**Hand-over after the customer visit: large rotary servo**

The customer sells drives and kits to small builders of human-sized hobby machines: walking frames, camera arms, animated figures. Model servos are far too weak for these, and industrial servo axes cost too much. They want a self-contained servo actuator with its controller inside, and expect to take about 100 a year.

**What it must do**
- 81 N m at the shaft for a few seconds, 28 N m continuously, 60 rpm.
- Turn without end and know its absolute angle at the output, also after power-up, to 0.1 degree.
- Lost motion at the shaft of half a degree at most.
- Bear the side pull of a 50 mm crank at full torque.
- Run from a 24 V battery or bench supply, 30 A at most.
- Take servo pulses or serial commands, and be set up over USB with the case closed.
- Stop the motor through an outside stop loop, without help from its software.

**What it must fit**
- Frames with six M6 bolts: two rows 152 mm apart, three bolts a row at 27 mm spacing.
- Hubs 30 mm long with a 14 mm bore and a keyway for a 5 x 5 x 25 mm key, held by an M5 end screw.
- At most 190 x 90 mm, and 165 mm deep behind the mounting face, without plugs and hoses. At most 3.2 kg.
- Some users have cooling water at 1 bar and M5 push-in fittings. It must also run without water.

**Use**
Indoors, dry. Owners wire and repair it themselves, and many teach with it, so they want to see the drive at work.

Price matters: a middle-priced product, well below industrial servos.

We have a general machine shop with sheet-metal, gear, plastics, casting, printing and finishing suppliers, electronics assembly and the usual catalogue parts.

---

**What the loads come to**

81 N m is 16.6 kg on a half-metre arm. The continuous 28 N m is the same mass at 170 mm. A 50 mm crank at full torque pulls sideways with 81/0.05 = 1,620 N, which I place at mid-key, 16 mm above the mounting face.

**1. A small fast motor and 320:1**

A brushed 775 motor gives about 0.30 N m at 30 A and turns at 21,000 rpm unloaded. For 60 rpm, 320:1 asks 19,200 rpm. Peak torque is 0.30 × 320 × 0.85 = 81.6 N m; the continuous 0.105 N m gives 28.6 N m.

The gearing must therefore be 84 % efficient. A worm of high ratio is not, so I use planetary gears.

**2. Motor beside the gearbox**

In line, 108 mm from gearbox foot to mounting face plus 71 mm of motor makes 179 mm, over the 165 allowed before fan or sensor. Side by side, the drive fits a case 127 mm wide.

A toothed belt underneath joins the two and gives the first 2:1. An 84XL belt on 12 and 24 teeth sets the centres at 60.2 mm. Its pull is 0.30/0.0097 = 31 N. The motor slides in slots, 0.6 mm outward and 1.2 mm inward, to tension or free it. The small pulley's lower flange is a removable collar, so the belt goes on without prying.

**3. Three planetary stages in one ring**

Suns of 12, 21 and 28 teeth in an 84-tooth ring give 8 × 5 × 4 = 160. One tooth form through the whole ring needs one broach and keeps the stages in line. Module 0.5 leaves an 8 mm wall at the housing's ends for screws and dowels.

A bought 60 mm gearhead would save work, but its suns are solid, and decision 5 needs a way through them.

The last stage decides the strength:
- Four planets on a 14 mm radius load each pin with 81/(4 × 0.014) = 1,446 N.
- A 5 mm pin held at one end would bend about 0.065 mm over 13.2 mm, three times the 0.02 mm tooth backlash allowance. Held at both ends it bends under 0.007 mm. So the output carrier gets a second cheek, dowelled and screwed to four webs.
- The second stage loads its pins with only 514 N over 8 mm, and these stay overhung.

Planets run on needle cages. Gears are case-hardened 16MnCr5; ring, carriers and shaft are 42CrMo4. I estimate 410 MPa at the last stage's tooth roots, to be tested.

**4. Shaft, bearing and the way out for the torque**

The 14 mm shaft and last carrier are one piece, so no joint carries 81 N m between them. Under the 3 mm keyway an 11 mm core remains: 16 × 81,000/(π × 11³) = 310 MPa in shear, too much for plain carbon steel. The key's 20 mm of straight flank stand 2 mm into the hub and press on it with 81,000/(7 × 20 × 2) = 289 MPa, so hubs should be steel.

One double-row angular contact bearing, 3203, takes the side load. I estimate 2.6 kN on its upper row, against half of its 8.8 kN static rating. Its outer ring is shut in between front cap and flange and centres the two.

Two 4 mm dowels carry the reaction from ring through cap into flange: 81,000/(2 × 26) = 1,558 N each, or 124 MPa in shear.

**5. Angle read at the output, from below**

An encoder on the motor would not know the output angle after power-up. The shaft's upper end belongs to the customer's hub. So a 2 mm rod, fixed in the output shaft, runs down through bored suns and the belt pulley to a magnet. A 12-bit Hall sensor 1 mm below resolves 360/4096 = 0.088 degree. The sensor hangs on a bracket dowelled under the inner plate, so gap and zero are set before the drive enters its case.

**6. The drive hangs from the flange; the case only covers**

The 5 mm aluminium flange carries the gearbox, the gearbox carries the inner plate, and the plate carries motor and board. A load-bearing metal case would add a second load path and hide the works. The walls are 3 mm clear polycarbonate. Front and sides are cemented; the back slides up in grooves and comes off for wiring.

Flange holes of 8 mm give M6 bolts 1 mm of play all round for home-drilled frames.

**7. Heat and current**

A fan in the floor blows past motor, board and gearbox, and air leaves through eleven slots high in the back. A copper coil of about 7.5 turns grips the motor's sleeve for optional water. The board's bracket is bedded on five of its turns, so the bridge's heat reaches the coil too.

The board limits the motor's current to a mean of 30 A, with peaks of 32 A. At full drive the supply would carry these peaks, 2 A too many. So the controller also reads the motor's current in every switching period, and cuts the duty until duty times current is 29.7 A. Board and fan take another 0.25 A, which makes 29.95 A. Up to 99 % duty the motor keeps its 30 A; at full drive 0.297 × 320 × 0.85 = 80.8 N m remain. A bench supply cannot take back braking energy, so a 1.8 ohm resistor on the gearbox does. An open stop loop sets a latch that shorts the motor.

Supply and commands enter by one keyed D-sub 7W2 socket in the floor. The supply leads rise through a rubber comb in the inner plate to screw terminals; the command, sensor and fan leads pass the plate at its back edge, clear of the belt. A window in the left wall opens onto the USB socket.

**Making 100 a year**

No piece repays a mould.
- Case walls and floor: routed or milled from polycarbonate.
- Flange, inner plate, board bracket: laser-cut 5052, then milled, bent or drilled as needed.
- Ring housing: turned, broached, hardened, end seats ground.
- Suns and planets: hobbed and case-hardened.
- Shaft and cheek: pin and dowel holes reamed together; the two stay a matched pair.
- Cap and input housing: turned and milled 6061, anodised.
- Bought: motor, belt, pulleys, bearings, pins, fan, sensor, connectors, label, screws.

**Assembly**

1. Build the output shaft with rod, pins, planets and cheek; build the inner carriers with their suns.
2. Press bearings, hub and pulley adapter into the input housing.
3. Press the output bearing, then the shaft, into the front cap; screw on the ring housing, stack the inner stages and close with the input housing.
4. Add inner plate, motor and belt; tension it; set the sensor.
5. Slide on the coil; fit bracket and board.
6. Bond front, sides and flange; stick the label into its recess; push the drive up and screw it to the flange.
7. Hook in the floor, connect its leads through the open back, slide up the back.

For service the back comes off with four screws.

**Check against the brief**

The model that follows has the 198 W motor and a closed ring housing; the buyer's answers on speed, on the hidden gears, on the hubs' material and on the missing brake hold up its release.

| Target | Verdict |
|---|---|
| 81 N m peak, 28 N m continuous | to be tested; 81.6 and 28.6 at an assumed 85 %. At full drive the supply limit leaves 80.8, which is 0.2 short; 81 there needs 81/(0.297 × 320) = 85.2 % |
| 60 rpm | met unloaded, 66 rpm; just missed under 28 N m, where the motor's rated 198 W gives 198 × 0.85/28 = 6.0 rad/s, or 57 rpm. The buyer must say whether that will do; if not, the motor must give 28 × 6.28/0.85 = 207 W continuously at 19,200 rpm |
| Endless turning, absolute angle to 0.1° | turning met; the sensor resolves 0.088°, its accuracy is to be tested |
| Lost motion 0.5° | to be tested; estimate 0.32° |
| Side pull 1,620 N | to be tested; bearing estimate above. The shaft's bending on top of its 310 MPa in shear, and its fatigue at the keyway, are still to be worked out |
| 24 V, 30 A | to be tested; the controller's second limit holds the supply to 29.7 + 0.25 = 29.95 A, and leaves 80.8 N m at full drive, 81.6 up to 99 % duty |
| Pulses, serial, USB with case closed | connections provided; to be tested with the software |
| Stop loop | to be tested |
| Bolts and hubs | met in size: holes 152 mm apart at 27 mm spacing; shaft 14 h7, 29.5 mm long in a 30 mm hub, with 5 x 5 x 25 key and M5 end thread. Question to the buyer: are the hubs steel, as the key's 289 MPa asks? |
| 190 x 90 x 165 mm | met: 171 x 77.4 over the back's screw heads x 149 |
| 3.2 kg | to be tested; estimate 2.8 |
| Water at 1 bar, or none | fittings met: two M5 threads, 6 mm deep, flush with the floor; cooling to be tested both ways |
| Drive visible, owner repair | partly met: motor, belt and board show, the gears do not; shaft and cheek are replaced only as a pair. Question to the buyer: is that enough to teach with? |
| Middle price | not costed; suppliers' prices for 100 a year are needed before release |

**Trade-offs and open risks**
- There is no holding brake. Without power, with a torn belt or with the current cut back, a load can drive the gears backward; with the motor shorted, the rated load still sinks at an estimated 4 rpm. So the manual and a yellow label on the flange demand a counterweight or a brake on the driven joint itself wherever a sinking load could hurt someone. The label, 50 x 30 mm, is sunk into the mounting face, where whoever bolts the drive in reads it; a closed frame hides it afterwards. This stays open until the buyer says whether label and manual are enough; if not, a spring-applied brake must go on the gearbox's input, where it also holds with a torn belt.
- Peak torque is for seconds only, guarded by a thermistor and a current-time limit.
- Small teeth allow a hardened case of only 0.15 to 0.2 mm, thin for needle tracks. Their rolling pressure and life must be worked out before release; if they fall short, the planets need another steel or hardening.
- The small pulley turns at 19,200 rpm, 19.5 m/s at the belt; belt life is to be tested.
- The case is ventilated, not sealed.

design.py (build123d, millimetres) builds the pieces and their assembly, and ends with product, the parts list, where each made piece names the folder of its shop programs. Its other words: bodies: what moves as one, the first standing still; joins: how the copies of a body hold; joints: a tree, each at 0 in the pose drawn; flexible: thin and springy; couples: gears, screws, belts and cables; cables: drawn only; order: each copy with the way it comes from, and how far; show: about six seconds of the product at work; stands: false if it is held, hung or bolted down; mounted: what a wall, door or bench holds; planet: wheels on a carrier; yearly: how many are made in a year; spec: the ratings, loads, sizes and flows of such a product; drives: what moves each axis; tools: tool points with their payload; tolerances: datums, sizes and fits that matter, by piece. Part 1 of 3:

FILE: design.py
"""Large rotary servo: 775 motor, 2:1 toothed belt, 160:1 planetary gearbox; 81 N m, 60 rpm, absolute angle sensor."""

from math import acos, asin, atan2, cos, degrees, hypot, pi, radians, sin, tan

from build123d import *


UP = (Align.CENTER, Align.CENTER, Align.MIN)
DOWN = (Align.CENTER, Align.CENTER, Align.MAX)

# Threads, fits and edges
PITCH = {2.5: 0.45, 3: 0.5, 4: 0.7, 5: 0.8}
CLEARANCE = {2.5: 2.7, 3: 3.4, 4: 4.5, 5: 5.5}
SINK = 2.24  # ISO 10642 head, in diameters
INSERT_HOLE = {3: 4, 4: 5}
LEAD = 0.5  # lead-in chamfer
EDGE = 0.3  # chamfer of small pieces
PRESS = 0.02
DRIVE_PRESS = 0.028  # first sun (about s6) and adapter (r6), which carry the torque in the input hub by friction alone
SLIP = 0.04
GRINDING_STOCK = 0.1  # a side

# Case: four walls of clear polycarbonate sheet; the long ones go on as tongues into the flange.
CASE_W, CASE_D, CASE_H, WALL = 127, 76, 144, 3
TONGUE_W, INSIDE_D = CASE_W - 2 * WALL, CASE_D - 2 * WALL
LAP, LAP_R, CASE_PLAY = 1.5, 2, 0.2  # the front is cemented into rebates of the sides; the back slides up in their grooves
FLOOR_SCREW_X, FLOOR_SCREW_Z = 38, 13
BACK_THREAD = 7  # two M2.5 over the floor's screws hang the back on the flange's edge
OUTLET_X, OUTLET_COUNTS, OUTLET_Z, OUTLET_L = (-44, 20), (6, 5), 125, 24  # air leaves high, behind board and gearbox
USB_Z, USB_WINDOW, USB_WINDOW_R = 122, (11, 14), 3  # opening for a mini-B plug's 8.5 x 10.6 grip

# Flange
FLANGE_L, FLANGE_T, FLANGE_R, TONGUE_PLAY = 171, 5, 6, 0.3
MOUNT_D, MOUNT_X, MOUNT_PITCH = 8, 76, 27
LABEL, LABEL_X, LABEL_SUNK = (50, 30, 0.2), -33, 0.3  # the warning label lies below the mounting face
TOP = CASE_H + FLANGE_T

# Axes: an 84XL belt on 12 and 24 teeth sets their distance
GEARBOX_X, CENTRES, MOTOR_Y = 28.5, 60.2, -6
BELT_ANGLE = degrees(asin(-MOTOR_Y / CENTRES))
MOTOR_X = GEARBOX_X - CENTRES * cos(radians(BELT_ANGLE))

# Inner plate
PLATE_Z, PLATE_T = 36, 5
DECK = PLATE_Z + PLATE_T
PLATE_LEFT, PLATE_FINGER, PLATE_BACK, PLATE_R, PLATE_NOSE_R = -51, -53.5, 32, 4, 9.5
LEG_NOTCH, LEG_NOTCH_R = (-34.5, 12, 25), 4  # its end in x, its sides in y
CABLE_NOTCH = (-33, -14, 26.5)  # its sides in x, its floor in y
SIGNAL_X, SIGNAL_NOTCH_R = {"command": 4.5, "sensor": 8}, 2.5  # where these two leads pass the plate
NOTCH_R = 2
BELT_TIGHTEN, BELT_SLACKEN = 0.6, 1.2  # the motor's travel in its slots
PLATE_WINDOW_X, PLATE_WINDOW, VENT_SINK = -3.5, (6, 20), 9

# Gearbox housings
GEARBOX_D, INPUT_H, RING_H, INPUT_CORNERS_D = 60, 31, 60, 80
RING_Z = DECK + INPUT_H
CAP_Z = RING_Z + RING_H
CAP_H = CASE_H - CAP_Z
FACE_PCD = 52  # the usual output face of a size 60 gearhead
REAR_PILOT_D, REAR_PILOT_H, REAR_PCD = 50, 1.5, 70  # the usual 60 mm servo flange
SPIGOT_D, SPIGOT_H, CAP_SPIGOT_H, BOSS_D, BOSS_H = 44, 2, 3.5, 38, 7.3
CAP_BORE, INPUT_BORE = (6, 3.5), (8, 4)  # counterbores of the housing screws
THREAD_DEPTH = 9
DOWEL_D, DOWEL_HOLE, DOWEL_L, DOWEL_DEPTH, DOWEL_ANGLE = 4, 4.03, 24, 8, 22.5  # carry the reaction torque
PLUG_Z, PLUG_SUNK = 77, 0.4

# Input bearings 6903 and the circlips DIN 471 17 x 1 and DIN 472 30 x 1.2
BEARING_BORE, BEARING_D, BEARING_W = 17, 30, 7
JOURNAL_D, SEAT_D, SHOULDER_D = BEARING_BORE + 0.01, BEARING_D - 0.01, 20  # m5 and N7, for bearings with C3 play
SHAFT_CLIP_T, SHAFT_GROOVE_D, BORE_CLIP_T, BORE_GROOVE_D, GROOVE_PLAY = 1, 16.2, 1.2, 31.4, 0.1
SPACER_BORE = 17.1

# Output bearing 3203, double-row angular contact. Its outer ring is shut in between cap and flange, and is their pilot
OUT_BEARING_D, OUT_BEARING_W, OUT_BEARING_Z, OUT_SHOULDER_D = 40, 17.5, 130, 22
OUT_SEAT_D, CAP_LIP_D, PILOT_D, FLANGE_LIP_D = OUT_BEARING_D - 0.01, 35.6, OUT_BEARING_D + 0.03, 35
OUT_CLIP_Z = OUT_BEARING_Z + OUT_BEARING_W
PILOT_H = OUT_CLIP_Z - CASE_H + 0.05

# Planetary stages 8 x 5 x 4 in one ring gear
MODULE, PRESSURE_ANGLE, BACKLASH, ROOT_R = 0.5, 20, 0.02, 0.2
RING_TEETH, RING_SHIFT, RING_BORE, SUN_SHIFT = 84, -0.3, 41, 0.3
STAGES = (1, 2, 3)
SUN_TEETH = {1: 12, 2: 21, 3: 28}
PLANET_TEETH = {1: 36, 2: 31, 3: 28}
PLANET_SHIFT = {1: -0.3, 2: -0.05, 3: -0.3}
PLANETS = {1: 3, 2: 3, 3: 4}
ORBIT = {1: 12, 2: 13.125, 3: 14}
FACE = {1: 8, 2: 8, 3: 13}
PIN_D, PIN_L = 5, {1: 12, 2: 14, 3: 22}
CAGE_D, NEEDLE_PLAY = {1: 8, 2: 8, 3: 9}, 0.02  # needle cages K 5x8x8 and K 5x9x13; on m6 pins they keep 0.01 to 0.03 of play, which adds to the backlash
PLANET_BORE = {s: CAGE_D[s] + NEEDLE_PLAY for s in STAGES}
CARRIER_T = {1: 4, 2: 6, 3: 6}
CARRIER_D = {1: 38, 2: 38, 3: 40}
SUN_BORE = {1: 2.3, 2: 3, 3: 3}
SUN_HEX = {2: 8, 3: 10}  # the flats carry the torque
SUN_SHANK_D, SUN_SHANK_L = 5, {1: 7, 2: 3.8, 3: 5.8}
WASHER_D, WASHER_BORE, WASHER_T, END_PLAY = 40.6, 16, 0.5, 0.1

# The last carrier holds its pins at both ends: a cheek is dowelled and screwed to four webs between the planets
CHEEK_T, CHEEK_BORE, PLANET_POCKET, WEB_R, WEB_DEPTH = 3, 16.5, 15.5, 15.5, 6
WEB_H, WEB_DOWEL_L, DISC_STEP = FACE[3] + 2 * END_PLAY, 8, (34.6, 1.5)  # the step clears the cap's lip
PAIR_STOCK = 0.4  # pin and dowel holes are drilled so much under size, then reamed through cheek and shaft as a pair

RATIO = {s: 1 + RING_TEETH / SUN_TEETH[s] for s in STAGES}
WASHER_Z, PLANET_Z, CARRIER_Z = {1: RING_Z + BOSS_H}, {}, {}
for s in STAGES:
    PLANET_Z[s] = WASHER_Z[s] + WASHER_T + END_PLAY + (CHEEK_T + END_PLAY if s == 3 else 0)
    CARRIER_Z[s] = PLANET_Z[s] + FACE[s] + END_PLAY
    WASHER_Z[s + 1] = CARRIER_Z[s] + CARRIER_T[s]
RING_TEETH_Z, CHEEK_Z = (WASHER_Z[1], CARRIER_Z[3]), CARRIER_Z[3] - WEB_H - CHEEK_T

# Output shaft 14 h7 with key DIN 6885 A 5 x 5 x 25 and an M5 end thread; its shoulder holds a hub 1.5 clear of the flange
SHAFT_D, SHAFT_TOP, JOURNAL_TOP, SHAFT_THREAD = 14, 180, TOP + 1.5, 12.5
KEY_W, KEY_L, KEY_Z, KEYWAY_DEPTH = 5, 25, 165, 3

# Input hub and pulley adapter
IN_BEARING_Z, HUB_TOP = (44, 67), 77
ADAPTER_D, ADAPTER_COLLAR_D, ADAPTER_IN_HUB, ADAPTER_BORE = 10, 14, 22, 5
PULLEY_SEAT_D = ADAPTER_D + 2 * PRESS
HUB_RELIEF_D, HUB_RELIEF_L = 10.4, 11  # the adapter grips between the bearings, and swells neither journal
SUN_Z = {1: HUB_TOP, 2: WASHER_Z[2], 3: WASHER_Z[3]}
SUN_FACE = {s: CARRIER_Z[s] - 2 * END_PLAY - SUN_Z[s] for s in STAGES}

# Belt drive, XL profile (ISO 5296)
BELT_PITCH, BELT_TEETH, BELT_W, BELT_BACK, CORD_LINE = 5.08, 42, 8, 1, 0.25
BELT_TOOTH, PULLEY_GROOVE = (2.5, 1.3, 1.25), (2.9, 1.5, 1.45)  # wide end, narrow end, height
PULLEY_Z, PULLEY_W = 22, 10
SMALL_TEETH, SMALL_FLANGE, SMALL_HUB = 12, (25, 1.2), (12.5, 5.8)
LARGE_TEETH, LARGE_FLANGE = 24, (44, 1.5)
ADAPTER_Z = PULLEY_Z - LARGE_FLANGE[1]

# The small pulley's lower flange is a collar that comes off for the belt; each has a set screw on the shaft's flat
PULLEY_BORE, SHAFT_FLAT, FLAT_L, COLLAR_SCREW_Z, PULLEY_SCREW_L = 5.03, 2, 15, 3.4, 4
COLLAR_H = SMALL_HUB[1] + SMALL_FLANGE[1]

# Angle sensor: a rod from the output shaft turns a magnet over a Hall sensor
ROD_D, ROD_Z, ROD_L, ROD_HOLE, ROD_SEAT = 2, 12.6, 116, 2.03, (2.05, 5.5)
GUIDE_D, GUIDE_SEAT_D, GUIDE_W = 6, 6.03, 3  # ball bearing 692
SENSOR_Z = 2.5
SENSOR_GAP, HUB_TRAVEL = 1, 0.6  # the hub slides on the rod to set the gap
SENSOR_L, SENSOR_W, SENSOR_H, SENSOR_BODY_W, SENSOR_FOOT_T = 28.5, 19, 6, 9.5, 3
MAGNET_D, MAGNET_T, MAGNET_Z, MAGNET_POCKET = 6, 2.5, SENSOR_Z + SENSOR_H + SENSOR_GAP, 6.1
MAGNET_HUB_D, MAGNET_HUB_H, MAGNET_HUB_HEX, MAGNET_NECK_D = 9, 7.5, 8, 3.6
MAGNET_HUB_L = ADAPTER_Z - HUB_TRAVEL - MAGNET_Z
SET_SCREW_Z, SET_SCREW_ANGLE = 14.5, -45
SENSOR_SPOT, SENSOR_ANGLE = (3, 3.5), -15  # sensing spot from the middle of the front edge
SENSOR_HOLES, SENSOR_SLOT = 16, (7, 3.2)  # the screws stand at the slots' outer ends, and so locate it

# Sensor bracket: a head dowelled under the inner plate, a stem behind the pulley, and a sole on the sensor's foot
HEAD_X, HEAD_T, HEAD_DOWEL_X, HEAD_SCREW_X, HEAD_HOLE_Y = (-9.5, 20), 3.5, (-6.5, 17), 2, 28.7  # x from the gearbox's axis
STEM_W, STEM_Y, SOLE_W, SOLE_T, SOLE_R = 8, (23, 28), 9, 4, 6
HEAD_DOWEL_D, HEAD_DOWEL_L, HEAD_DOWEL_HOLE = 3, 8, 3.03
SOLE_Z = SENSOR_Z + SENSOR_FOOT_T

# Motor, frame 775
MOTOR_D, MOTOR_L, MOTOR_SHAFT_D, MOTOR_SHAFT_L = 42, 66.5, 5, 20
MOTOR_BOSS_D, MOTOR_BOSS_H, MOTOR_HOLES = 17.5, 4.5, 29
SLEEVE_D, SLEEVE_Z = 46, (4, 40.5)
VENT, VENT_Z, FACE_VENT_D, FACE_VENT_R, FACE_VENT_ANGLES = (20, 7), 47.5, 5, 15, (60, 120, 240, 300)
TERMINAL, TERMINAL_X = (0.8, 6.3, 7.5), 15
THERMISTOR, THERMISTOR_Y = (4, 6, 1.6), 14  # on the brushes' end cap

# Braking resistor on the input housing's back
RESISTOR, RESISTOR_HOLES, RESISTOR_THREAD, RESISTOR_Z = (36, 26, 1), 28, 5, DECK + INPUT_H / 2

# Water coil, left-handed
TUBE_D, TUBE_WALL, COIL_PITCH, COIL_WRAP, COIL_TOP = 4.6, 1, 5, 2690, 81.3  # the wrap in degrees
COIL_R = (SLEEVE_D + TUBE_D) / 2
COIL_BOTTOM = COIL_TOP - COIL_PITCH * COIL_WRAP / 360
LEG_BEND_R, LEG_END = 10, 18
FRONT_LEG, REAR_LEG = (-90, COIL_TOP, 9, -1), (COIL_WRAP - 90, COIL_BOTTOM, 7.3, 1)  # angle and height at which it leaves the winding, its straight, its way round

# Water ports, soldered on the legs and flush with the floor: M5 for push-in fittings
PORT_D, PORT_HEAD_D, PORT_HEX, PORT_HEAD_H, PORT_THREAD, PORT_BORE, PORT_SOCKET = 6, 8, 7, 8, 6, 3, (4.7, 6)
PORT_L = LEG_END + PORT_SOCKET[1]

# Board and its bracket, which leads the bridge's heat to the coil
SHEET_T, BEND_R = 1.5, 1.5
BOARD_X, BOARD_Z, BOARD_W, BOARD_H, BOARD_T = -30, 44.5, 50, 98, 1.6
BOARD_HOLE_X, BOARD_HOLE_Z, BOARD_HOLE_D, TIE_HOLE_Z = 21, (49, 92), 3.2, 67
BRACKET_W, BRACKET_WAIST_W, BRACKET_WAIST_Z, BRACKET_R = 51, 26, (53, 87.5), 3
FILLER_GAP, FILLER_W, FILLER_Z = 0.4, 20, (56, 81)  # gap filler beds five turns of the coil on the web
BRACKET_Y = MOTOR_Y + COIL_R + TUBE_D / 2 + FILLER_GAP
SHELF_Z, SHELF_Y, HORN_Y, HORN_W, HORN_TOP = 98.5, 15.5, 8, 7.5, 111
FOOT_W, FOOT_END, FOOT_GAP_Z = 9.5, 33, 47
FOOT_SCREW_X, FOOT_SCREW_Y, FOOT_HOLE = 20.5, 28.9, 4  # wide holes let it follow the coil
STANDOFF_H, STANDOFF_HOLE = 4, 4.2
BOARD_Y = BRACKET_Y + STANDOFF_H
PAD_W, PAD_H, PAD_Z = 24, 30, 71  # thermal pad
WING_W, WING_Y = 2.8, (9, 43.5)  # the board is wider beside the bridge, for two capacitors

# Places on the board, from the middle of its lower edge
BULK_CAPS = [((18.4, 84.2), 0), ((18.4, 73.2), 0)]  # place, angle
BULK_CAPS += [((18.4, 62.2), 0), ((22.3, 28.5), 90), ((22.3, 15.5), 270)]
DRIVER_CAP, USB_AT = (-11.3, 67.2), (-20, USB_Z - BOARD_Z)
USB_CLAMP = (USB_AT[0] + 4.2, USB_AT[1] + 1.2)  # TVS array on the back, behind the socket's pads
HEADER_PINS, HEADER_PITCH = 6, 2.54
HEADERS = [(-19.2 + k * (HEADER_PINS + 1) * HEADER_PITCH, 95.2) for k in (0, 1)]
MOTOR_PADS, MOTOR_PAD_HOLE = ((-8, 61), (8, 61)), 3
LEAD_SOCKETS = {"fan": (-12.5, 7.2), "command": (21.6, 57.5), "sensor": (21.6, 67.3), "resistor": (23, 36), "thermistor": (0, 61.5)}
POWER_LEAD_D, COMMAND_LEAD_D, SENSOR_LEAD_D, FAN_LEAD_D, RESISTOR_LEAD_D, THERMISTOR_LEAD_D = 3.6, 3, 3.2, 1.2, 1.6, 1.4
RESISTOR_CONTACTS, RESISTOR_PITCH = 4, 2  # two a pole, each with a lead of 0.5 mm2

# The supply leads end in ring lugs, on screw terminals at the board's back
SUPPLY_W, SUPPLY_H, SUPPLY_Y, SUPPLY_PINS, SUPPLY_PIN_HOLE = 7, 4, 6.8, 5.87, 1.85
RING_LUG_D, RING_LUG_T, RING_LUG_L, BARREL_D, BARREL_L = 6, 0.8, 10, 3.9, 4.5

# Rubber comb in the plate's notch: grommet and strain relief of the supply leads
COMB_PITCH, COMB_GRIP, COMB_MOUTH, COMB_BACK = 11.6, 0.3, 2, 34.5
COMB_X, COMB_Y = (CABLE_NOTCH[0] + CABLE_NOTCH[1]) / 2, BOARD_Y + BOARD_T + SUPPLY_H + RING_LUG_T - BARREL_D / 2
SUPPLY_PADS = [(COMB_X - BOARD_X + side * COMB_PITCH / 2, SUPPLY_Y) for side in (-1, 1)]

# Fan 40 x 10
FAN_W, FAN_H, FAN_Z, FAN_HOLES, FAN_BORE, FAN_HUB_D = 40, 10, 4, 32, 38, 18
GUARD_RINGS, GUARD_W = (12.5, 16), 0.8

# Floor with fan grille, water ports and the D-sub 7W2 socket. A tongue holds its front edge in the wall, two lugs take its screws
FLOOR_T, FLOOR_TONGUE_Z, FLOOR_GROOVE_W, FLOOR_SLIDE, POCKET_R = 6, 3.2, 3, 1.4, 3  # it goes up so far back, then forward
AIR_SLOT, AIR_PITCH, GRILLE_LENGTHS = 5, 8, (20, 32, 36, 32, 20)
SENSOR_ROOM, SENSOR_CLEAR, SENSOR_SCREW_HOLE, LEAD_CHANNEL = 2, 0.5, 9, (26, 6.5)  # the floor doesn't touch the sensor
PORT_SLOT = (PORT_HEX + 2 * CASE_PLAY, 12)  # it holds a port's hexagon against the fitting's spanner
SOCKET_AT, SOCKET_HOLES, SOCKET_CUTOUT, SOCKET_POLES = (-18, 22.3), 33.3, (26.6, 10.4), 6.9
POST_H, POST_HEX, POST_STUD, POST_RECESS_W = 4.5, 5, 5, 8.5
LUG_W, LUG_T, LUG_H, LUG_Z = 16, 6, 15, 4


def polar(r, angle):
    return r * cos(radians(angle)), r * sin(radians(angle))


def chamfered(points):
    """A closed outline; a corner with a third number is cut back so far along both its edges."""
    out = []
    for before, p, after in zip([points[-1], *points], points, [*points[1:], points[0]]):
        for q in (before, after) if len(p) > 2 else ():
            share = p[2] / hypot(q[0] - p[0], q[1] - p[1])
            out.append((p[0] + (q[0] - p[0]) * share, p[1] + (q[1] - p[1]) * share))
        out += [p] if len(p) == 2 else []
    return out


def half_section(*points):
    """The sketch of a turned piece from (radius, z) or (radius, z, chamfer)."""
    with BuildSketch(Plane.XZ) as sketch:
        with BuildLine():
            Polyline(*chamfered(points), close=True)
        make_face()
    return sketch.sketch


def drill_depth(size, depth):
    """How deep the tap drill goes for a blind thread."""
    return depth + 3 * PITCH[size]


def tapped_hole(size, depth):
    """A blind thread at the current places, with its tap drill's run-out."""
    Cylinder(size / 2, depth, align=DOWN, mode=Mode.SUBTRACT)
    Cylinder((size - PITCH[size]) / 2, drill_depth(size, depth), align=DOWN, mode=Mode.SUBTRACT)


def sunk_hole(size, depth):
    """A clearance hole for a countersunk screw at the current places."""
    CounterSinkHole(CLEARANCE[size] / 2, SINK * size / 2, depth, 90)


def tip_diameter(teeth, shift):
    return MODULE * (teeth + 2 + 2 * shift)


def flank(teeth, shift, backlash, low, high, count=3):
    """(radius, half angle of the tooth) along an involute."""
    alpha = radians(PRESSURE_ANGLE)
    base = MODULE * teeth / 2 * cos(alpha)
    half = (pi / 2 + 2 * shift * tan(alpha) - backlash / MODULE) / teeth + tan(alpha) - alpha
    low = max(low, base)
    radii = [low + (high - low) * k / (count - 1) for k in range(count)]
    return [(r, degrees(half - tan(acos(base / r)) + acos(base / r))) for r in radii]


def gear_sketch(teeth, shift, backlash=BACKLASH, root=None, tip=None, root_r=ROOT_R):
    """An involute gear with a tooth on +x."""
    root = root or MODULE * (teeth / 2 - 1.25 + shift)
    tip = tip or tip_diameter(teeth, shift) / 2
    side, step, heel = flank(teeth, shift, backlash, root + root_r, tip), 360 / teeth, degrees(root_r / root)
    foot, crest = side[0][1], side[-1][1]
    blend = [side[0], (0.7 * root + 0.3 * side[0][0], foot + 0.3 * heel), (root, foot + heel)]
    with BuildSketch() as sketch:
        with BuildLine():
            for at in (k * step for k in range(teeth)):
                for way in (-1, 1):
                    for curve in (side, blend) if root_r else (side,):
                        ThreePointArc(*[polar(r, at + way * a) for r, a in curve])
                ThreePointArc(polar(tip, at - crest), polar(tip, at), polar(tip, at + crest))
                ThreePointArc(polar(root, at + foot + heel), polar(root, at + step / 2), polar(root, at + step - foot - heel))
        make_face()
    return sketch.sketch


def bent_strip(plane, *corners):
    """The side view of bent sheet, from the corners of its middle line."""
    with BuildSketch(plane) as sketch:
        with BuildLine():
            middle = FilletPolyline(*corners, radius=BEND_R + SHEET_T / 2)
            offset(middle, SHEET_T / 2, side=Side.BOTH, kind=Kind.ARC)
        make_face()
        for end, inner in ((corners[0], corners[1]), (corners[-1], corners[-2])):
            with Locations(Location(end, degrees(atan2(end[1] - inner[1], end[0] - inner[0])))):
                Rectangle(SHEET_T, 2 * SHEET_T, align=(Align.MIN, Align.CENTER), mode=Mode.SUBTRACT)
    return sketch.sketch


# ---- Case, flange, floor, plate, bracket, board and coil

USB_WINDOW_Y = BOARD_Y - 2


# The walls are drawn lying flat: y is the height, and the face that is cut looks along +z.

def side_cuts(way):
    """(middle, width) of the front's rebate and the back's groove; way is 1 on the left wall, -1 on the right."""
    return (-way * (CASE_D - WALL) / 2, WALL), (way * (INSIDE_D - CASE_PLAY + LAP) / 2, LAP)


def side_wall(way):
    with BuildPart() as wall:
        Box(CASE_D, CASE_H, WALL, align=(Align.CENTER, Align.MIN, Align.MIN))
        for x, width in side_cuts(way):
            with Locations((x, CASE_H / 2, WALL)):
                Box(width, CASE_H, LAP, align=DOWN, mode=Mode.SUBTRACT)
    return wall.part


def make_case_left():
    with BuildPart() as wall:
        add(side_wall(1))
        with BuildSketch(), Locations((USB_WINDOW_Y, USB_Z)):
            RectangleRounded(*USB_WINDOW, USB_WINDOW_R)
        extrude(amount=WALL, mode=Mode.SUBTRACT)
    return wall.part


def make_case_right():
    return side_wall(-1)


def long_wall_blank(play=0):
    """Its laps end under the flange."""
    with BuildSketch() as sketch:
        Rectangle(TONGUE_W + 2 * (LAP - play), TOP, align=(Align.CENTER, Align.MIN))
        with Locations((0, CASE_H - LAP_R)), GridLocations(TONGUE_W - 2 * play + 2 * WALL, 0, 2, 1):
            RectangleRounded(2 * WALL, 2 * FLANGE_T, LAP_R, align=(Align.CENTER, Align.MIN), mode=Mode.SUBTRACT)
    return sketch.sketch


FLOOR_GROOVE_Z = (FLOOR_TONGUE_Z + FLOOR_T) / 2
BACK_LAP_T = LAP - CASE_PLAY
LOW_SCREWS, HIGH_SCREWS = ([(x, z) for x in (-FLOOR_SCREW_X, FLOOR_SCREW_X)] for z in (FLOOR_SCREW_Z, CASE_H + FLANGE_T / 2))
OUTLETS = [Pos(-x - k * AIR_PITCH, OUTLET_Z) * Rot(Z=90) for x, count in zip(OUTLET_X, OUTLET_COUNTS) for k in range(count)]


def make_case_front():
    with BuildPart() as wall:
        extrude(long_wall_blank(), amount=WALL)
        with Locations((0, FLOOR_GROOVE_Z, WALL)):
            Box(CASE_W, FLOOR_GROOVE_W, LAP, align=DOWN, mode=Mode.SUBTRACT)
    return wall.part


def make_case_back():
    with BuildPart() as wall:
        extrude(long_wall_blank(CASE_PLAY), amount=WALL)
        with Locations((0, TOP / 2, BACK_LAP_T)), GridLocations(TONGUE_W - 2 * CASE_PLAY + WALL, 0, 2, 1):
            Box(WALL, TOP, WALL, align=UP, mode=Mode.SUBTRACT)
        with BuildSketch(), Locations(*OUTLETS):
            SlotOverall(OUTLET_L, AIR_SLOT)
        extrude(amount=WALL, mode=Mode.SUBTRACT)
        with Locations((0, 0, WALL)):
            with Locations(*LOW_SCREWS):
                sunk_hole(4, WALL)
            with Locations(*HIGH_SCREWS):
                Hole(CLEARANCE[2.5] / 2)
    return wall.part


FACE_SCREWS = [polar(FACE_PCD / 2, 45 + 90 * k) for k in range(4)]
CAP_SCREWS = [polar(FACE_PCD / 2, 90 * k) for k in range(4)]
DOWELS = [polar(FACE_PCD / 2, DOWEL_ANGLE + 180 * k) for k in range(2)]
REAR_SCREWS = [polar(REAR_PCD / 2, 45 + 90 * k) for k in range(4)]


def flange_blank():
    with BuildSketch() as sketch:
        RectangleRounded(FLANGE_L, CASE_D, FLANGE_R)
        with GridLocations(0, CASE_D, 1, 2):
            Rectangle(TONGUE_W + 2 * TONGUE_PLAY, 2 * WALL, mode=Mode.SUBTRACT)
        with GridLocations(2 * MOUNT_X, MOUNT_PITCH, 2, 3):
            Circle(MOUNT_D / 2, mode=Mode.SUBTRACT)
        with Locations((GEARBOX_X, 0)):
            Circle(FLANGE_LIP_D / 2, mode=Mode.SUBTRACT)
    return sketch.sketch


def make_flange():
    with BuildPart() as flange:
        extrude(flange_blank(), amount=FLANGE_T)
        with Locations((GEARBOX_X, 0)):
            Cylinder(PILOT_D / 2, PILOT_H, align=UP, mode=Mode.SUBTRACT)
        with Locations((GEARBOX_X, 0, FLANGE_T)):
            with Locations(*FACE_SCREWS):
                sunk_hole(5, FLANGE_T)
            with Locations(*DOWELS):
                Hole(DOWEL_HOLE / 2)
        with BuildSketch(Plane.XY.offset(FLANGE_T)), Locations((LABEL_X, 0)):
            RectangleRounded(LABEL[0] + 2 * CASE_PLAY, LABEL[1] + 2 * CASE_PLAY, POCKET_R)
        extrude(amount=-LABEL_SUNK, mode=Mode.SUBTRACT)
        with Locations(*[Pos(x, INSIDE_D / 2, z - CASE_H) * Rot(X=-90) for x, z in HIGH_SCREWS]):
            tapped_hole(2.5, BACK_THREAD)
    return flange.part


def coil_leg(angle, height, straight, way):
    """A leg from the winding on: its start, its bend's start, middle and end, and its mouth."""
    out, down = Vector(*polar(1, angle + 90 * way)), Vector(0, 0, -1)
    start = Vector(*polar(COIL_R, angle), height - DECK)
    bend = start + out * straight
    end = bend + (out + down) * LEG_BEND_R
    return start, bend, bend + (down + (out - down).normalized()) * LEG_BEND_R, end, Vector(end.X, end.Y, LEG_END - DECK)


def leg_place(leg):
    mouth = coil_leg(*leg)[-1]
    return MOTOR_X + mouth.X, MOTOR_Y + mouth.Y


MOTOR_PLACE = Pos(MOTOR_X, MOTOR_Y) * Rot(Z=BELT_ANGLE)
SENSOR_ON_AXIS = Rot(Z=SENSOR_ANGLE) * Pos(-SENSOR_SPOT[0], -SENSOR_SPOT[1])
SENSOR_PLACE = Pos(GEARBOX_X, 0) * SENSOR_ON_AXIS


def on_sensor(x, y):
    """A place on the sensor, from the gearbox's axis."""
    return tuple((SENSOR_ON_AXIS * Pos(x, y)).position)[:2]


SENSOR_SLOT_Y = (SENSOR_W + SENSOR_BODY_W) / 2
SENSOR_SCREWS = [on_sensor(side * (SENSOR_HOLES + SENSOR_SLOT[0] - SENSOR_SLOT[1]) / 2, SENSOR_SLOT_Y) for side in (-1, 1)]
HEAD_DOWELS, HEAD_SCREW = [(x, HEAD_HOLE_Y) for x in HEAD_DOWEL_X], (HEAD_SCREW_X, HEAD_HOLE_Y)
STEM_X = on_sensor(SENSOR_L / 2, SENSOR_W)[0] - STEM_W / 2
PLATE_VENTS = [tuple((MOTOR_PLACE * Pos(polar(FACE_VENT_R, a))).position)[:2] for a in FACE_VENT_ANGLES]
FAN_SCREWS = [(MOTOR_X + i * FAN_HOLES / 2, MOTOR_Y + j * FAN_HOLES / 2) for i in (-1, 1) for j in (-1, 1)]
SOCKET_SCREWS = [(SOCKET_AT[0] + i * SOCKET_HOLES / 2, SOCKET_AT[1]) for i in (-1, 1)]
FOOT_SCREWS = [(BOARD_X + i * FOOT_SCREW_X, FOOT_SCREW_Y) for i in (-1, 1)]
BOARD_SCREWS = [(BOARD_X + i * BOARD_HOLE_X, z) for i in (-1, 1) for z in BOARD_HOLE_Z]
LUG_Y = INSIDE_D / 2

# The floor's air slots as (place, length), and its pockets as (place, size)
AIR_SLOTS = [(Pos(MOTOR_X, MOTOR_Y + (k - len(GRILLE_LENGTHS) // 2) * AIR_PITCH), length) for k, length in enumerate(GRILLE_LENGTHS)]
FAN_POCKET = (Pos(MOTOR_X, MOTOR_Y), (FAN_W + 2 * CASE_PLAY, FAN_W + 2 * CASE_PLAY))
SENSOR_POCKET = (SENSOR_PLACE * Pos(Y=SENSOR_W / 2), (SENSOR_L + 2 * SENSOR_ROOM, SENSOR_W + 2 * SENSOR_ROOM))
LEAD_POCKET = (SENSOR_PLACE * Pos(LEAD_CHANNEL[1] - (SENSOR_L + LEAD_CHANNEL[0]) / 2, SENSOR_BODY_W / 2), LEAD_CHANNEL)
STEM_POCKET = (Pos(GEARBOX_X + STEM_X, SENSOR_W), (STEM_W + 2 * POCKET_R, STEM_Y[0]))
FLOOR_POCKETS = {"fan": (*FAN_POCKET, FAN_Z), "sensor": (*SENSOR_POCKET, SENSOR_Z - SENSOR_CLEAR), "sensor lead": (*LEAD_POCKET, SENSOR_Z - SENSOR_CLEAR),
                 "sensor bracket": (*STEM_POCKET, SOLE_Z - SENSOR_CLEAR),
                 **{f"{name} lug": (Pos(side * FLOOR_SCREW_X, LUG_Y), (LUG_W + 2 * POCKET_R, 2 * LUG_T), LUG_Z) for name, side in (("left", -1), ("right", 1))}}
FLOOR_OPENINGS = {"socket": (Pos(SOCKET_AT), SOCKET_CUTOUT), "rear port": (Pos(leg_place(REAR_LEG)) * Pos(Y=-FLOOR_SLIDE / 2), PORT_SLOT)}
FLOOR_HOLES = {INSERT_HOLE[3]: FAN_SCREWS, CLEARANCE[3]: SOCKET_SCREWS, SENSOR_SCREW_HOLE: [(GEARBOX_X + x, y) for x, y in SENSOR_SCREWS]}
POST_RECESS, FLOOR_EDGE = (SOCKET_HOLES + POST_RECESS_W, POST_RECESS_W), INSIDE_D / 2 - CASE_PLAY


def floor_blank():
    """The front port's notch runs out to the edge."""
    with BuildSketch() as sketch:
        with Locations((0, -LAP / 2)):
            Rectangle(TONGUE_W - 2 * CASE_PLAY, 2 * FLOOR_EDGE + LAP)
        with Locations(Pos(leg_place(FRONT_LEG)) * Pos(Y=PORT_SLOT[0] / 2)):
            RectangleRounded(PORT_SLOT[1], 2 * PORT_SLOT[1], POCKET_R, align=(Align.CENTER, Align.MAX), mode=Mode.SUBTRACT)
    return sketch.sketch


def make_floor():
    with BuildPart() as floor:
        extrude(floor_blank(), amount=FLOOR_T)
        with Locations((0, -FLOOR_EDGE)):
            Box(CASE_W, LAP, FLOOR_TONGUE_Z, align=(Align.CENTER, Align.MAX, Align.MIN), mode=Mode.SUBTRACT)
        for place, size, z in FLOOR_POCKETS.values():
            with BuildSketch(Plane.XY.offset(z)), Locations(place):
                RectangleRounded(*size, POCKET_R)
            extrude(amount=FLOOR_T, mode=Mode.SUBTRACT)
        with BuildSketch():
            for place, length in AIR_SLOTS:
                with Locations(place):
                    SlotOverall(length, AIR_SLOT)
            for place, size in FLOOR_OPENINGS.values():
                with Locations(place):
                    RectangleRounded(*size, POCKET_R)
        extrude(amount=FLOOR_T, mode=Mode.SUBTRACT)
        with BuildSketch(), Locations(SOCKET_AT):
            SlotOverall(*POST_RECESS)
        extrude(amount=POST_H, mode=Mode.SUBTRACT)
        for d, places in FLOOR_HOLES.items():
            with Locations(*places):
                Hole(d / 2)
    return floor.part


def make_floor_lug():
    """Origin: the middle of its lower back edge."""
    with BuildPart() as lug:
        Box(LUG_W, LUG_T, LUG_H, align=(Align.CENTER, Align.MAX, Align.MIN))
        with Locations(Pos(Z=FLOOR_SCREW_Z - LUG_Z) * Rot(X=-90)):
            Hole(INSERT_HOLE[4] / 2)
    return lug.part


def comb_blank():
    left, right, front = CABLE_NOTCH
    with BuildSketch() as sketch:
        with Locations((0, front - COMB_Y)):
            Rectangle(right - left, COMB_BACK - front, align=(Align.CENTER, Align.MIN))
        fillet(sketch.vertices().group_by(Axis.Y)[0], NOTCH_R)
        with GridLocations(COMB_PITCH, 0, 2, 1):
            Circle((POWER_LEAD_D - COMB_GRIP) / 2, mode=Mode.SUBTRACT)
            Rectangle(COMB_MOUTH, COMB_BACK - front, align=(Align.CENTER, Align.MIN), mode=Mode.SUBTRACT)
    return sketch.sketch


def make_lead_comb():
    """Origin: on its underside, midway between the leads."""
    with BuildPart() as comb:
        extrude(comb_blank(), amount=PLATE_T)
    return comb.part


SLOT_PLACE = MOTOR_PLACE * Pos(X=(BELT_SLACKEN - BELT_TIGHTEN) / 2)
BELT_TRAVEL = BELT_SLACKEN + BELT_TIGHTEN


def plate_blank(pilot=REAR_PILOT_D):
    right, front = GEARBOX_X + GEARBOX_D / 2, -GEARBOX_D / 2
    (leg_x, leg_front, leg_back), (cable_left, cable_right, cable_y) = LEG_NOTCH, CABLE_NOTCH
    outline = [(PLATE_LEFT, front, PLATE_NOSE_R), (right, front, PLATE_R), (right, PLATE_BACK, PLATE_R),
               (cable_right, PLATE_BACK, 1), (cable_right, cable_y, NOTCH_R), (cable_left, cable_y, NOTCH_R), (cable_left, PLATE_BACK, 1),
               (PLATE_FINGER, PLATE_BACK, 1), (PLATE_FINGER, leg_back, 1), (leg_x, leg_back, LEG_NOTCH_R), (leg_x, leg_front, LEG_NOTCH_R), (PLATE_LEFT, leg_front, 1)]
    with BuildSketch() as sketch:
        Polygon(*[p[:2] for p in outline], align=None)
        for x, y, r in outline:
            fillet(sketch.vertices().sort_by_distance((x, y))[0], r)
        with Locations((GEARBOX_X, 0)):
            Circle(pilot / 2, mode=Mode.SUBTRACT)
        left, right = SIGNAL_X.values()
        with Locations(((left + right) / 2, PLATE_BACK + 1)):
            SlotCenterToCenter(right - left, 2 * SIGNAL_NOTCH_R, mode=Mode.SUBTRACT)
        with Locations((PLATE_WINDOW_X, 0)):
            RectangleRounded(*PLATE_WINDOW, LEAD, mode=Mode.SUBTRACT)
        with Locations(SLOT_PLACE):
            SlotCenterToCenter(BELT_TRAVEL, MOTOR_BOSS_D + 0.3, mode=Mode.SUBTRACT)
    return sketch.sketch


def motor_slot():
    """For both motor screws: the motor slides along the belt to tension it."""
    with BuildSketch() as sketch, Locations(SLOT_PLACE):
        SlotCenterToCenter(MOTOR_HOLES + BELT_TRAVEL, CLEARANCE[4])
    return sketch.sketch


def make_inner_plate():
    with BuildPart() as plate:
        extrude(plate_blank(), amount=PLATE_T)
        extrude(motor_slot(), amount=PLATE_T, mode=Mode.SUBTRACT)
        with Locations(*[Pos(p) * Rot(X=180) for p in PLATE_VENTS]):
            CounterSinkHole(FACE_VENT_D / 2, VENT_SINK / 2, PLATE_T, 90)
        with Locations(*FOOT_SCREWS):
            Hole(3 / 2)
        with Locations((GEARBOX_X, 0)):
            with Locations(*[Pos(p) * Rot(X=180) for p in REAR_SCREWS]):
                sunk_hole(4, PLATE_T)
            with Locations(HEAD_SCREW):
                Hole(3 / 2)
            with Locations(*HEAD_DOWELS):
                Hole(HEAD_DOWEL_HOLE / 2)
    return plate.part


BRACKET_H = PLATE_Z - SOLE_Z


def sole_outline():
    """Along the sensor's foot, and back to the stem."""
    front, left = SENSOR_W - SOLE_W, STEM_X - STEM_W / 2
    right, y = on_sensor(SENSOR_L / 2, SENSOR_W)
    crook = (left, y - STEM_W * tan(radians(SENSOR_ANGLE)))
    with BuildSketch() as sketch:
        Polygon(on_sensor(-SENSOR_L / 2, front), on_sensor(SENSOR_L / 2, front), (right, y), (right, STEM_Y[1]), (left, STEM_Y[1]), crook,
                on_sensor(-SENSOR_L / 2, SENSOR_W), align=None)
        fillet(sketch.vertices().sort_by_distance(crook)[0], SOLE_R)
    return sketch.sketch


def head_outline():
    with BuildSketch() as sketch, Locations((HEAD_X[0], STEM_Y[0])):
        Rectangle(HEAD_X[1] - HEAD_X[0], PLATE_BACK - STEM_Y[0], align=(Align.MIN, Align.MIN))
    return sketch.sketch


def make_sensor_bracket():
    """Origin: on the gearbox's axis, level with the sole's underside."""
    with BuildPart() as bracket:
        extrude(sole_outline(), amount=SOLE_T)
        with Locations((STEM_X, STEM_Y[0])):
            Box(STEM_W, STEM_Y[1] - STEM_Y[0], BRACKET_H, align=(Align.CENTER, Align.MIN, Align.MIN))
        extrude(Pos(Z=BRACKET_H) * head_outline(), amount=-HEAD_T)
        for places, d in ((SENSOR_SCREWS, 3), (HEAD_DOWELS, HEAD_DOWEL_D - PRESS), ([HEAD_SCREW], CLEARANCE[3])):
            with Locations(*places):
                Hole(d / 2)
    return bracket.part


def bracket_web():
    """The bracket seen from the front, from its feet up."""
    low, high = (z - DECK for z in BRACKET_WAIST_Z)
    with BuildSketch() as sketch:
        Rectangle(BRACKET_W, HORN_TOP - DECK, align=(Align.CENTER, Align.MIN))
        with Locations((0, low)), GridLocations(BRACKET_W, 0, 2, 1):
            Rectangle(BRACKET_W - BRACKET_WAIST_W, high - low, align=(Align.CENTER, Align.MIN), mode=Mode.SUBTRACT)
        fillet(sketch.vertices().filter_by_position(Axis.Y, low, high), BRACKET_R)
        RectangleRounded(BRACKET_W - 2 * FOOT_W, 2 * (FOOT_GAP_Z - DECK), NOTCH_R, mode=Mode.SUBTRACT)
    return sketch.sketch


def make_board_bracket():
    """Origin: the middle of the web's front face, on the inner plate."""
    mid = SHEET_T / 2
    horn, shelf = HORN_Y - BRACKET_Y + mid, SHELF_Z - DECK + mid
    with BuildPart() as bracket:
        side = bent_strip(Plane.YZ, (FOOT_END - BRACKET_Y, mid), (mid, mid), (mid, shelf), (horn, shelf), (horn, HORN_TOP - DECK))
        extrude(side, amount=BRACKET_W / 2, both=True)
        extrude(Plane.XZ * bracket_web(), amount=CASE_D / 2, both=True, mode=Mode.INTERSECT)
        with BuildSketch(Plane.XY.offset(SHELF_Z - DECK)), Locations((0, SHELF_Y - BRACKET_Y)):  # room for the motor
            RectangleRounded(BRACKET_W - 2 * HORN_W, MOTOR_D, NOTCH_R, align=(Align.CENTER, Align.MAX))
        extrude(amount=HORN_TOP - SHELF_Z, mode=Mode.SUBTRACT)
        with Locations(*[Pos(x - BOARD_X, 0, z - DECK) * Rot(X=90) for x, z in BOARD_SCREWS]):
            Hole(STANDOFF_HOLE / 2, SHEET_T)
        with Locations(*[(x - BOARD_X, y - BRACKET_Y, SHEET_T) for x, y in FOOT_SCREWS]):
            Hole(FOOT_HOLE / 2, SHEET_T)
    return bracket.part


BOARD_HOLES = [(x - BOARD_X, z - BOARD_Z) for x, z in BOARD_SCREWS] + [(-BOARD_HOLE_X, TIE_HOLE_Z - BOARD_Z)]


def board_outline():
    edge, wing, (low, high) = BOARD_W / 2, BOARD_W / 2 + WING_W, WING_Y
    return [(-edge, 0), (edge, 0), (edge, low - WING_W), (wing, low), (wing, high), (edge, high + WING_W), (edge, BOARD_H), (-edge, BOARD_H)]


def make_board():
    """Origin: on the lower edge, midway between the screws; the face with the USB socket looks along +z."""
    with BuildPart() as board:
        with BuildSketch():
            Polygon(*board_outline(), align=None)
            with Locations(*BOARD_HOLES):
                Circle(BOARD_HOLE_D / 2, mode=Mode.SUBTRACT)
            with Locations(*MOTOR_PADS):
                Circle(MOTOR_PAD_HOLE / 2, mode=Mode.SUBTRACT)
            with Locations(*SUPPLY_PADS):
                Circle(BOARD_HOLE_D / 2, mode=Mode.SUBTRACT)
                with GridLocations(SUPPLY_PINS, SUPPLY_PINS, 2, 2):
                    Circle(SUPPLY_PIN_HOLE / 2, mode=Mode.SUBTRACT)
        extrude(amount=BOARD_T)
    return board.part


def tube_section(at, heading):
    with BuildSketch(Plane(at, z_dir=heading)) as sketch:
        Circle(TUBE_D / 2)
        Circle(TUBE_D / 2 - TUBE_WALL, mode=Mode.SUBTRACT)
    return sketch.sketch


def make_coil():
    """Origin: on the motor's axis, on the inner plate."""
    count = 15
    wrap, rise = COIL_WRAP / count, (COIL_TOP - COIL_BOTTOM) / count
    arc = sweep(tube_section((COIL_R, 0, 0), (0, -1, 0)), Helix(COIL_PITCH, rise, COIL_R, lefthand=True), is_frenet=True)
    with BuildPart() as coil:
        add([Pos(Z=COIL_BOTTOM - DECK + k * rise) * Rot(Z=REAR_LEG[0] - k * wrap) * arc for k in range(count)], clean=False)
        for start, bend, middle, end, mouth in (coil_leg(*REAR_LEG), coil_leg(*FRONT_LEG)):
            with BuildLine() as leg:
                Line(start, bend)
                ThreePointArc(bend, middle, end)
                Line(end, mouth)
            sweep(tube_section(start, bend - start), leg.wire(), clean=False)
    return coil.part


def make_water_port():
    """Origin: the middle of its mouth."""
    socket_d, socket_l = PORT_SOCKET
    with BuildPart() as port:
        revolve(half_section((PORT_BORE / 2, 0), (PORT_HEAD_D / 2, 0, EDGE), (PORT_HEAD_D / 2, PORT_HEAD_H), (PORT_D / 2, PORT_HEAD_H), (PORT_D / 2, PORT_L),
                             (socket_d / 2, PORT_L), (socket_d / 2, PORT_L - socket_l), (PORT_BORE / 2, PORT_L - socket_l)))
        with BuildSketch():
            Circle(PORT_HEAD_D)
            RegularPolygon(PORT_HEX / 2, 6, major_radius=False, mode=Mode.SUBTRACT)
        extrude(amount=PORT_HEAD_H, mode=Mode.SUBTRACT)
        with Locations(Rot(X=180)):
            tapped_hole(5, PORT_THREAD)
    return port.part


def make_gap_filler():
    """As it cures between the bracket's web and the tube; origin as the coil's."""
    low, high = (z - DECK for z in FILLER_Z)
    first, spread = COIL_BOTTOM - DECK + COIL_PITCH * (REAR_LEG[0] % 360 - 135) / 360, 90
    with BuildSketch(Plane((COIL_R, 0, 0), z_dir=(0, -1, 0))) as section:
        Circle(TUBE_D / 2)
    turn = sweep(section.sketch, Helix(COIL_PITCH, COIL_PITCH * spread / 360, COIL_R, lefthand=True), is_frenet=True)
    with BuildPart() as filler:
        with BuildSketch(Plane.XY.offset(low)):
            Rectangle(FILLER_W, BRACKET_Y - MOTOR_Y, align=(Align.CENTER, Align.MIN))
            Circle(COIL_R + TUBE_WALL / 2, mode=Mode.SUBTRACT)
        extrude(amount=high - low)
        add([Pos(Z=first + k * COIL_PITCH) * Rot(Z=90 + spread / 2) * turn for k in range(COIL_WRAP // 360 + 1)], mode=Mode.SUBTRACT)
    return filler.part



def bore_groove(z):
    """A circlip groove in a bearing bore; z is the circlip's underside."""
    with Locations((0, 0, z - GROOVE_PLAY / 2)):
        Cylinder(BORE_GROOVE_D / 2, BORE_CLIP_T + GROOVE_PLAY, align=UP, mode=Mode.SUBTRACT)


def shaft_groove(z):
    """A circlip groove in a journal, from z up."""
    low, high = z, z + SHAFT_CLIP_T + GROOVE_PLAY
    revolve(half_section((SHAFT_GROOVE_D / 2, low), (SHOULDER_D / 2, low), (SHOULDER_D / 2, high), (SHAFT_GROOVE_D / 2, high)), mode=Mode.SUBTRACT)


RING_ROOT_R = MODULE * (RING_TEETH / 2 + 1.25 + RING_SHIFT)


def make_ring_housing():
    low, high = (z - RING_Z for z in RING_TEETH_Z)
    with BuildPart() as ring:
        revolve(half_section((SPIGOT_D / 2, 0, LEAD), (GEARBOX_D / 2, 0), (GEARBOX_D / 2, RING_H), (SPIGOT_D / 2, RING_H, LEAD),
                             (SPIGOT_D / 2, high), (RING_BORE / 2 - 1, high), (RING_BORE / 2 - 1, low), (SPIGOT_D / 2, low)))
        with Locations((0, 0, RING_H)):
            with Locations(*CAP_SCREWS):
                tapped_hole(3, THREAD_DEPTH)
            with Locations(*DOWELS):
                Hole((DOWEL_D - PRESS) / 2, DOWEL_DEPTH + 1)
        with Locations(Rot(X=180)), Locations(*FACE_SCREWS):
            tapped_hole(4, THREAD_DEPTH + 1)
        with Locations(Pos(0, PLUG_SUNK - GEARBOX_D / 2, PLUG_Z - RING_Z) * Rot(X=90)):  # grease plug
            Cylinder(4 / 2, (GEARBOX_D - SPIGOT_D) / 2, align=DOWN, mode=Mode.SUBTRACT)
            with Locations((0, 0, PLUG_SUNK)):
                Cone(4 / 2, SINK * 2 + PLUG_SUNK, SINK * 2 - 2 + PLUG_SUNK, align=DOWN, mode=Mode.SUBTRACT)
        teeth = gear_sketch(RING_TEETH, RING_SHIFT, -BACKLASH, RING_BORE / 2, RING_ROOT_R, 0)
        extrude(Pos(Z=low - 0.2) * teeth, amount=high - low + 0.4, dir=(0, 0, 1), mode=Mode.SUBTRACT)
    return ring.part


def make_front_cap():
    """Origin: on the face that meets the ring housing."""
    spigot, lip = (SPIGOT_D - SLIP) / 2, OUT_BEARING_Z - CAP_Z
    with BuildPart() as cap:
        revolve(half_section((CAP_LIP_D / 2, -CAP_SPIGOT_H), (spigot, -CAP_SPIGOT_H, LEAD), (spigot, 0), (GEARBOX_D / 2, 0),
                             (GEARBOX_D / 2, CAP_H), (OUT_SEAT_D / 2, CAP_H, LEAD), (OUT_SEAT_D / 2, lip), (CAP_LIP_D / 2, lip)))
        with Locations((0, 0, CAP_H)):
            with Locations(*FACE_SCREWS):
                Hole(5 / 2)
            with Locations(*CAP_SCREWS):
                CounterBoreHole(CLEARANCE[3] / 2, CAP_BORE[0] / 2, CAP_BORE[1])
            with Locations(*DOWELS):
                Hole(DOWEL_HOLE / 2)
    return cap.part


IN_CLIP_Z = (IN_BEARING_Z[0] + BEARING_W, IN_BEARING_Z[1] - BORE_CLIP_T)

def make_input_housing():
    """Origin: on the face that stands on the inner plate."""
    spigot, pilot, step, top = (SPIGOT_D - SLIP) / 2, (REAR_PILOT_D - SLIP) / 2, INPUT_H + SPIGOT_H, INPUT_H + BOSS_H
    with BuildPart() as housing:
        revolve(half_section((SEAT_D / 2, -REAR_PILOT_H, LEAD), (pilot, -REAR_PILOT_H, LEAD), (pilot, 0), (INPUT_CORNERS_D / 2, 0),
                             (INPUT_CORNERS_D / 2, INPUT_H), (spigot, INPUT_H), (spigot, step, LEAD), (BOSS_D / 2, step), (BOSS_D / 2, top, LEAD), (SEAT_D / 2, top, LEAD)))
        Box(GEARBOX_D, GEARBOX_D, 2 * RING_H, mode=Mode.INTERSECT)
        for z in IN_CLIP_Z:
            bore_groove(z - DECK)
        with Locations(Rot(X=180)):
            with Locations(*REAR_SCREWS):
                tapped_hole(4, THREAD_DEPTH)
            with Locations((0, 0, REAR_PILOT_H)), Locations(*FACE_SCREWS):
                CounterBoreHole(CLEARANCE[4] / 2, INPUT_BORE[0] / 2, INPUT_BORE[1] + REAR_PILOT_H)
        with Locations(Pos(0, GEARBOX_D / 2, RESISTOR_Z - DECK) * Rot(X=-90)), GridLocations(RESISTOR_HOLES, 0, 2, 1):
            tapped_hole(3, RESISTOR_THREAD)
    return housing.part


def pin_places(stage):
    return [polar(ORBIT[stage], 360 * k / PLANETS[stage]) for k in range(PLANETS[stage])]


WEB_DOWELS, WEB_SCREWS = ([polar(WEB_R, angle + 180 * k) for k in range(2)] for angle in (45, 135))


def planet_pocket():
    """Round a planet on +x, and open outward."""
    with BuildSketch() as sketch, Locations((ORBIT[3] - PLANET_POCKET / 2, 0)):
        SlotOverall(CARRIER_D[3], PLANET_POCKET, align=(Align.MIN, Align.CENTER))
    return sketch.sketch


def make_output_shaft():
    """The last stage's carrier and the shaft in one; origin on the disc's face, from which the webs hang."""
    shoulder, journal, top = (z - CARRIER_Z[3] for z in (OUT_BEARING_Z, JOURNAL_TOP, SHAFT_TOP))
    rim, step, step_z = CARRIER_D[3] / 2, DISC_STEP[0] / 2, CARRIER_T[3] - DISC_STEP[1]
    with BuildPart() as shaft:
        revolve(half_section((0, 0), (CHEEK_BORE / 2, 0), (CHEEK_BORE / 2, -WEB_H), (rim, -WEB_H, EDGE), (rim, step_z, EDGE), (step, step_z), (step, CARRIER_T[3]),
                             (OUT_SHOULDER_D / 2, CARRIER_T[3]), (OUT_SHOULDER_D / 2, shoulder),
                             (JOURNAL_D / 2, shoulder), (JOURNAL_D / 2, journal, LEAD), (SHAFT_D / 2, journal), (SHAFT_D / 2, top, LEAD), (0, top)))
        shaft_groove(OUT_CLIP_Z - CARRIER_Z[3])
        for k in range(PLANETS[3]):
            extrude(Rot(Z=360 * k / PLANETS[3]) * planet_pocket(), amount=-WEB_H, mode=Mode.SUBTRACT)
        with Locations(*pin_places(3)):
            Hole((PIN_D - PRESS) / 2)
        with Locations(*[Pos(*p, -WEB_H) * Rot(X=180) for p in WEB_DOWELS]):
            Hole((DOWEL_D - PRESS) / 2, WEB_DEPTH)
        with Locations(*[Pos(*p, -WEB_H) * Rot(X=180) for p in WEB_SCREWS]):
            tapped_hole(3, WEB_DEPTH)
        Hole(ROD_SEAT[0] / 2, ROD_SEAT[1])
        with Locations((0, 0, top)):
            tapped_hole(5, SHAFT_THREAD)
        with BuildSketch(Plane.YZ.offset(SHAFT_D / 2 - KEYWAY_DEPTH)), Locations((0, KEY_Z - CARRIER_Z[3])):
            SlotOverall(KEY_L, KEY_W - PRESS, rotation=90)
        extrude(amount=KEYWAY_DEPTH, mode=Mode.SUBTRACT)
    return shaft.part


def make_cheek():
    """Origin: on the face toward the thrust washer."""
    with BuildPart() as cheek:
        revolve(half_section((CHEEK_BORE / 2, 0), (CARRIER_D[3] / 2, 0, EDGE), (CARRIER_D[3] / 2, CHEEK_T), (CHEEK_BORE / 2, CHEEK_T)))
        with Locations(*pin_places(3)):
            Hole((PIN_D - PRESS) / 2)
        with Locations(*WEB_DOWELS):
            Hole((DOWEL_D - PRESS) / 2)
        with Locations(*[Pos(p) * Rot(X=180) for p in WEB_SCREWS]):
            sunk_hole(3, CHEEK_T)
    return cheek.part


def carrier(stage):
    with BuildPart() as disc:
        Cylinder(CARRIER_D[stage] / 2, CARRIER_T[stage], align=UP)
        chamfer(disc.edges().filter_by(GeomType.CIRCLE), EDGE)
        with Locations(*pin_places(stage)):
            Hole((PIN_D - PRESS) / 2)
        with BuildSketch():
            RegularPolygon(SUN_HEX[stage + 1] / 2, 6, major_radius=False)
        extrude(amount=CARRIER_T[stage], mode=Mode.SUBTRACT)
    return disc.part


def shank_diameter(stage):
    """A sun's shank as turned: round for the first, over the hexagon's corners for the others."""
    return SUN_SHANK_D + DRIVE_PRESS if stage == 1 else 1.125 * SUN_HEX[stage]


def sun(stage):
    """Origin: under the teeth, whose ends are the shank's shoulder."""
    length, radius = SUN_SHANK_L[stage], shank_diameter(stage) / 2
    with BuildPart() as gear:
        revolve(half_section((0, -length), (radius, -length, LEAD if stage > 1 else EDGE), (radius, 0), (0, 0)))
        if stage in SUN_HEX:
            with BuildSketch():
                RegularPolygon((SUN_HEX[stage] - SLIP) / 2, 6, major_radius=False)
            extrude(amount=-length, mode=Mode.INTERSECT)
        extrude(gear_sketch(SUN_TEETH[stage], SUN_SHIFT), amount=SUN_FACE[stage], dir=(0, 0, 1))
        Hole(SUN_BORE[stage] / 2)
    return gear.part


def planet(stage):
    with BuildPart() as gear:
        extrude(gear_sketch(PLANET_TEETH[stage], PLANET_SHIFT[stage]), amount=FACE[stage], dir=(0, 0, 1))
        bore = PLANET_BORE[stage] / 2
        revolve(half_section((0, 0), (bore + EDGE, 0), (bore, EDGE), (bore, FACE[stage] - EDGE), (bore + EDGE, FACE[stage]), (0, FACE[stage])), mode=Mode.SUBTRACT)
    return gear.part


def make_first_carrier():
    return carrier(1)


def make_second_carrier():
    return carrier(2)


def make_first_sun():
    return sun(1)


def make_second_sun():
    return sun(2)


def make_third_sun():
    return sun(3)


def make_first_planet():
    return planet(1)


def make_second_planet():
    return planet(2)


def make_third_planet():
    return planet(3)


def washer_blank():
    with BuildSketch() as sketch:
        Circle(WASHER_D / 2)
        Circle(WASHER_BORE / 2, mode=Mode.SUBTRACT)
    return sketch.sketch


def make_thrust_washer():
    with BuildPart() as washer:
        extrude(washer_blank(), amount=WASHER_T)
    return washer.part


HUB_CLIP_Z = IN_BEARING_Z[0] - SHAFT_CLIP_T


def make_input_hub():
    collar, top, depth = IN_BEARING_Z[1] + BEARING_W - DECK, HUB_TOP - DECK, ADAPTER_IN_HUB + 1
    with BuildPart() as hub:
        revolve(half_section((HUB_RELIEF_D / 2, 0, LEAD), (JOURNAL_D / 2, 0, LEAD), (JOURNAL_D / 2, collar), (SHOULDER_D / 2, collar), (SHOULDER_D / 2, top, EDGE),
                             (SUN_SHANK_D / 2, top, EDGE), (SUN_SHANK_D / 2, depth), (ADAPTER_D / 2, depth),
                             (ADAPTER_D / 2, HUB_RELIEF_L), (HUB_RELIEF_D / 2, HUB_RELIEF_L)))
        shaft_groove(HUB_CLIP_Z - GROOVE_PLAY - DECK)
    return hub.part


SPACER_L = IN_BEARING_Z[1] - IN_BEARING_Z[0] - BEARING_W


def make_bearing_spacer():
    """Between the inner rings: it takes the force with which the hub is pressed through them."""
    with BuildPart() as spacer:
        Cylinder(SHOULDER_D / 2, SPACER_L, align=UP)
        Hole(SPACER_BORE / 2)
        chamfer(spacer.edges().filter_by(GeomType.CIRCLE).sort_by(SortBy.RADIUS)[:2], EDGE)
    return spacer.part


def make_adapter():
    seat, low, high = (ADAPTER_D + DRIVE_PRESS) / 2, PULLEY_W + 2 * LARGE_FLANGE[1], DECK - ADAPTER_Z
    top = high + ADAPTER_IN_HUB
    with BuildPart() as adapter:
        revolve(half_section((GUIDE_SEAT_D / 2, 0, EDGE), (PULLEY_SEAT_D / 2, 0, LEAD), (PULLEY_SEAT_D / 2, low), (ADAPTER_COLLAR_D / 2, low, EDGE), (ADAPTER_COLLAR_D / 2, high, EDGE), (seat, high),
                             (seat, top, LEAD), (ADAPTER_BORE / 2, top), (ADAPTER_BORE / 2, GUIDE_W), (GUIDE_SEAT_D / 2, GUIDE_W)))
    return adapter.part


def make_sensor_rod():
    with BuildPart() as rod:
        Cylinder(ROD_D / 2, ROD_L, align=UP)
    return rod.part
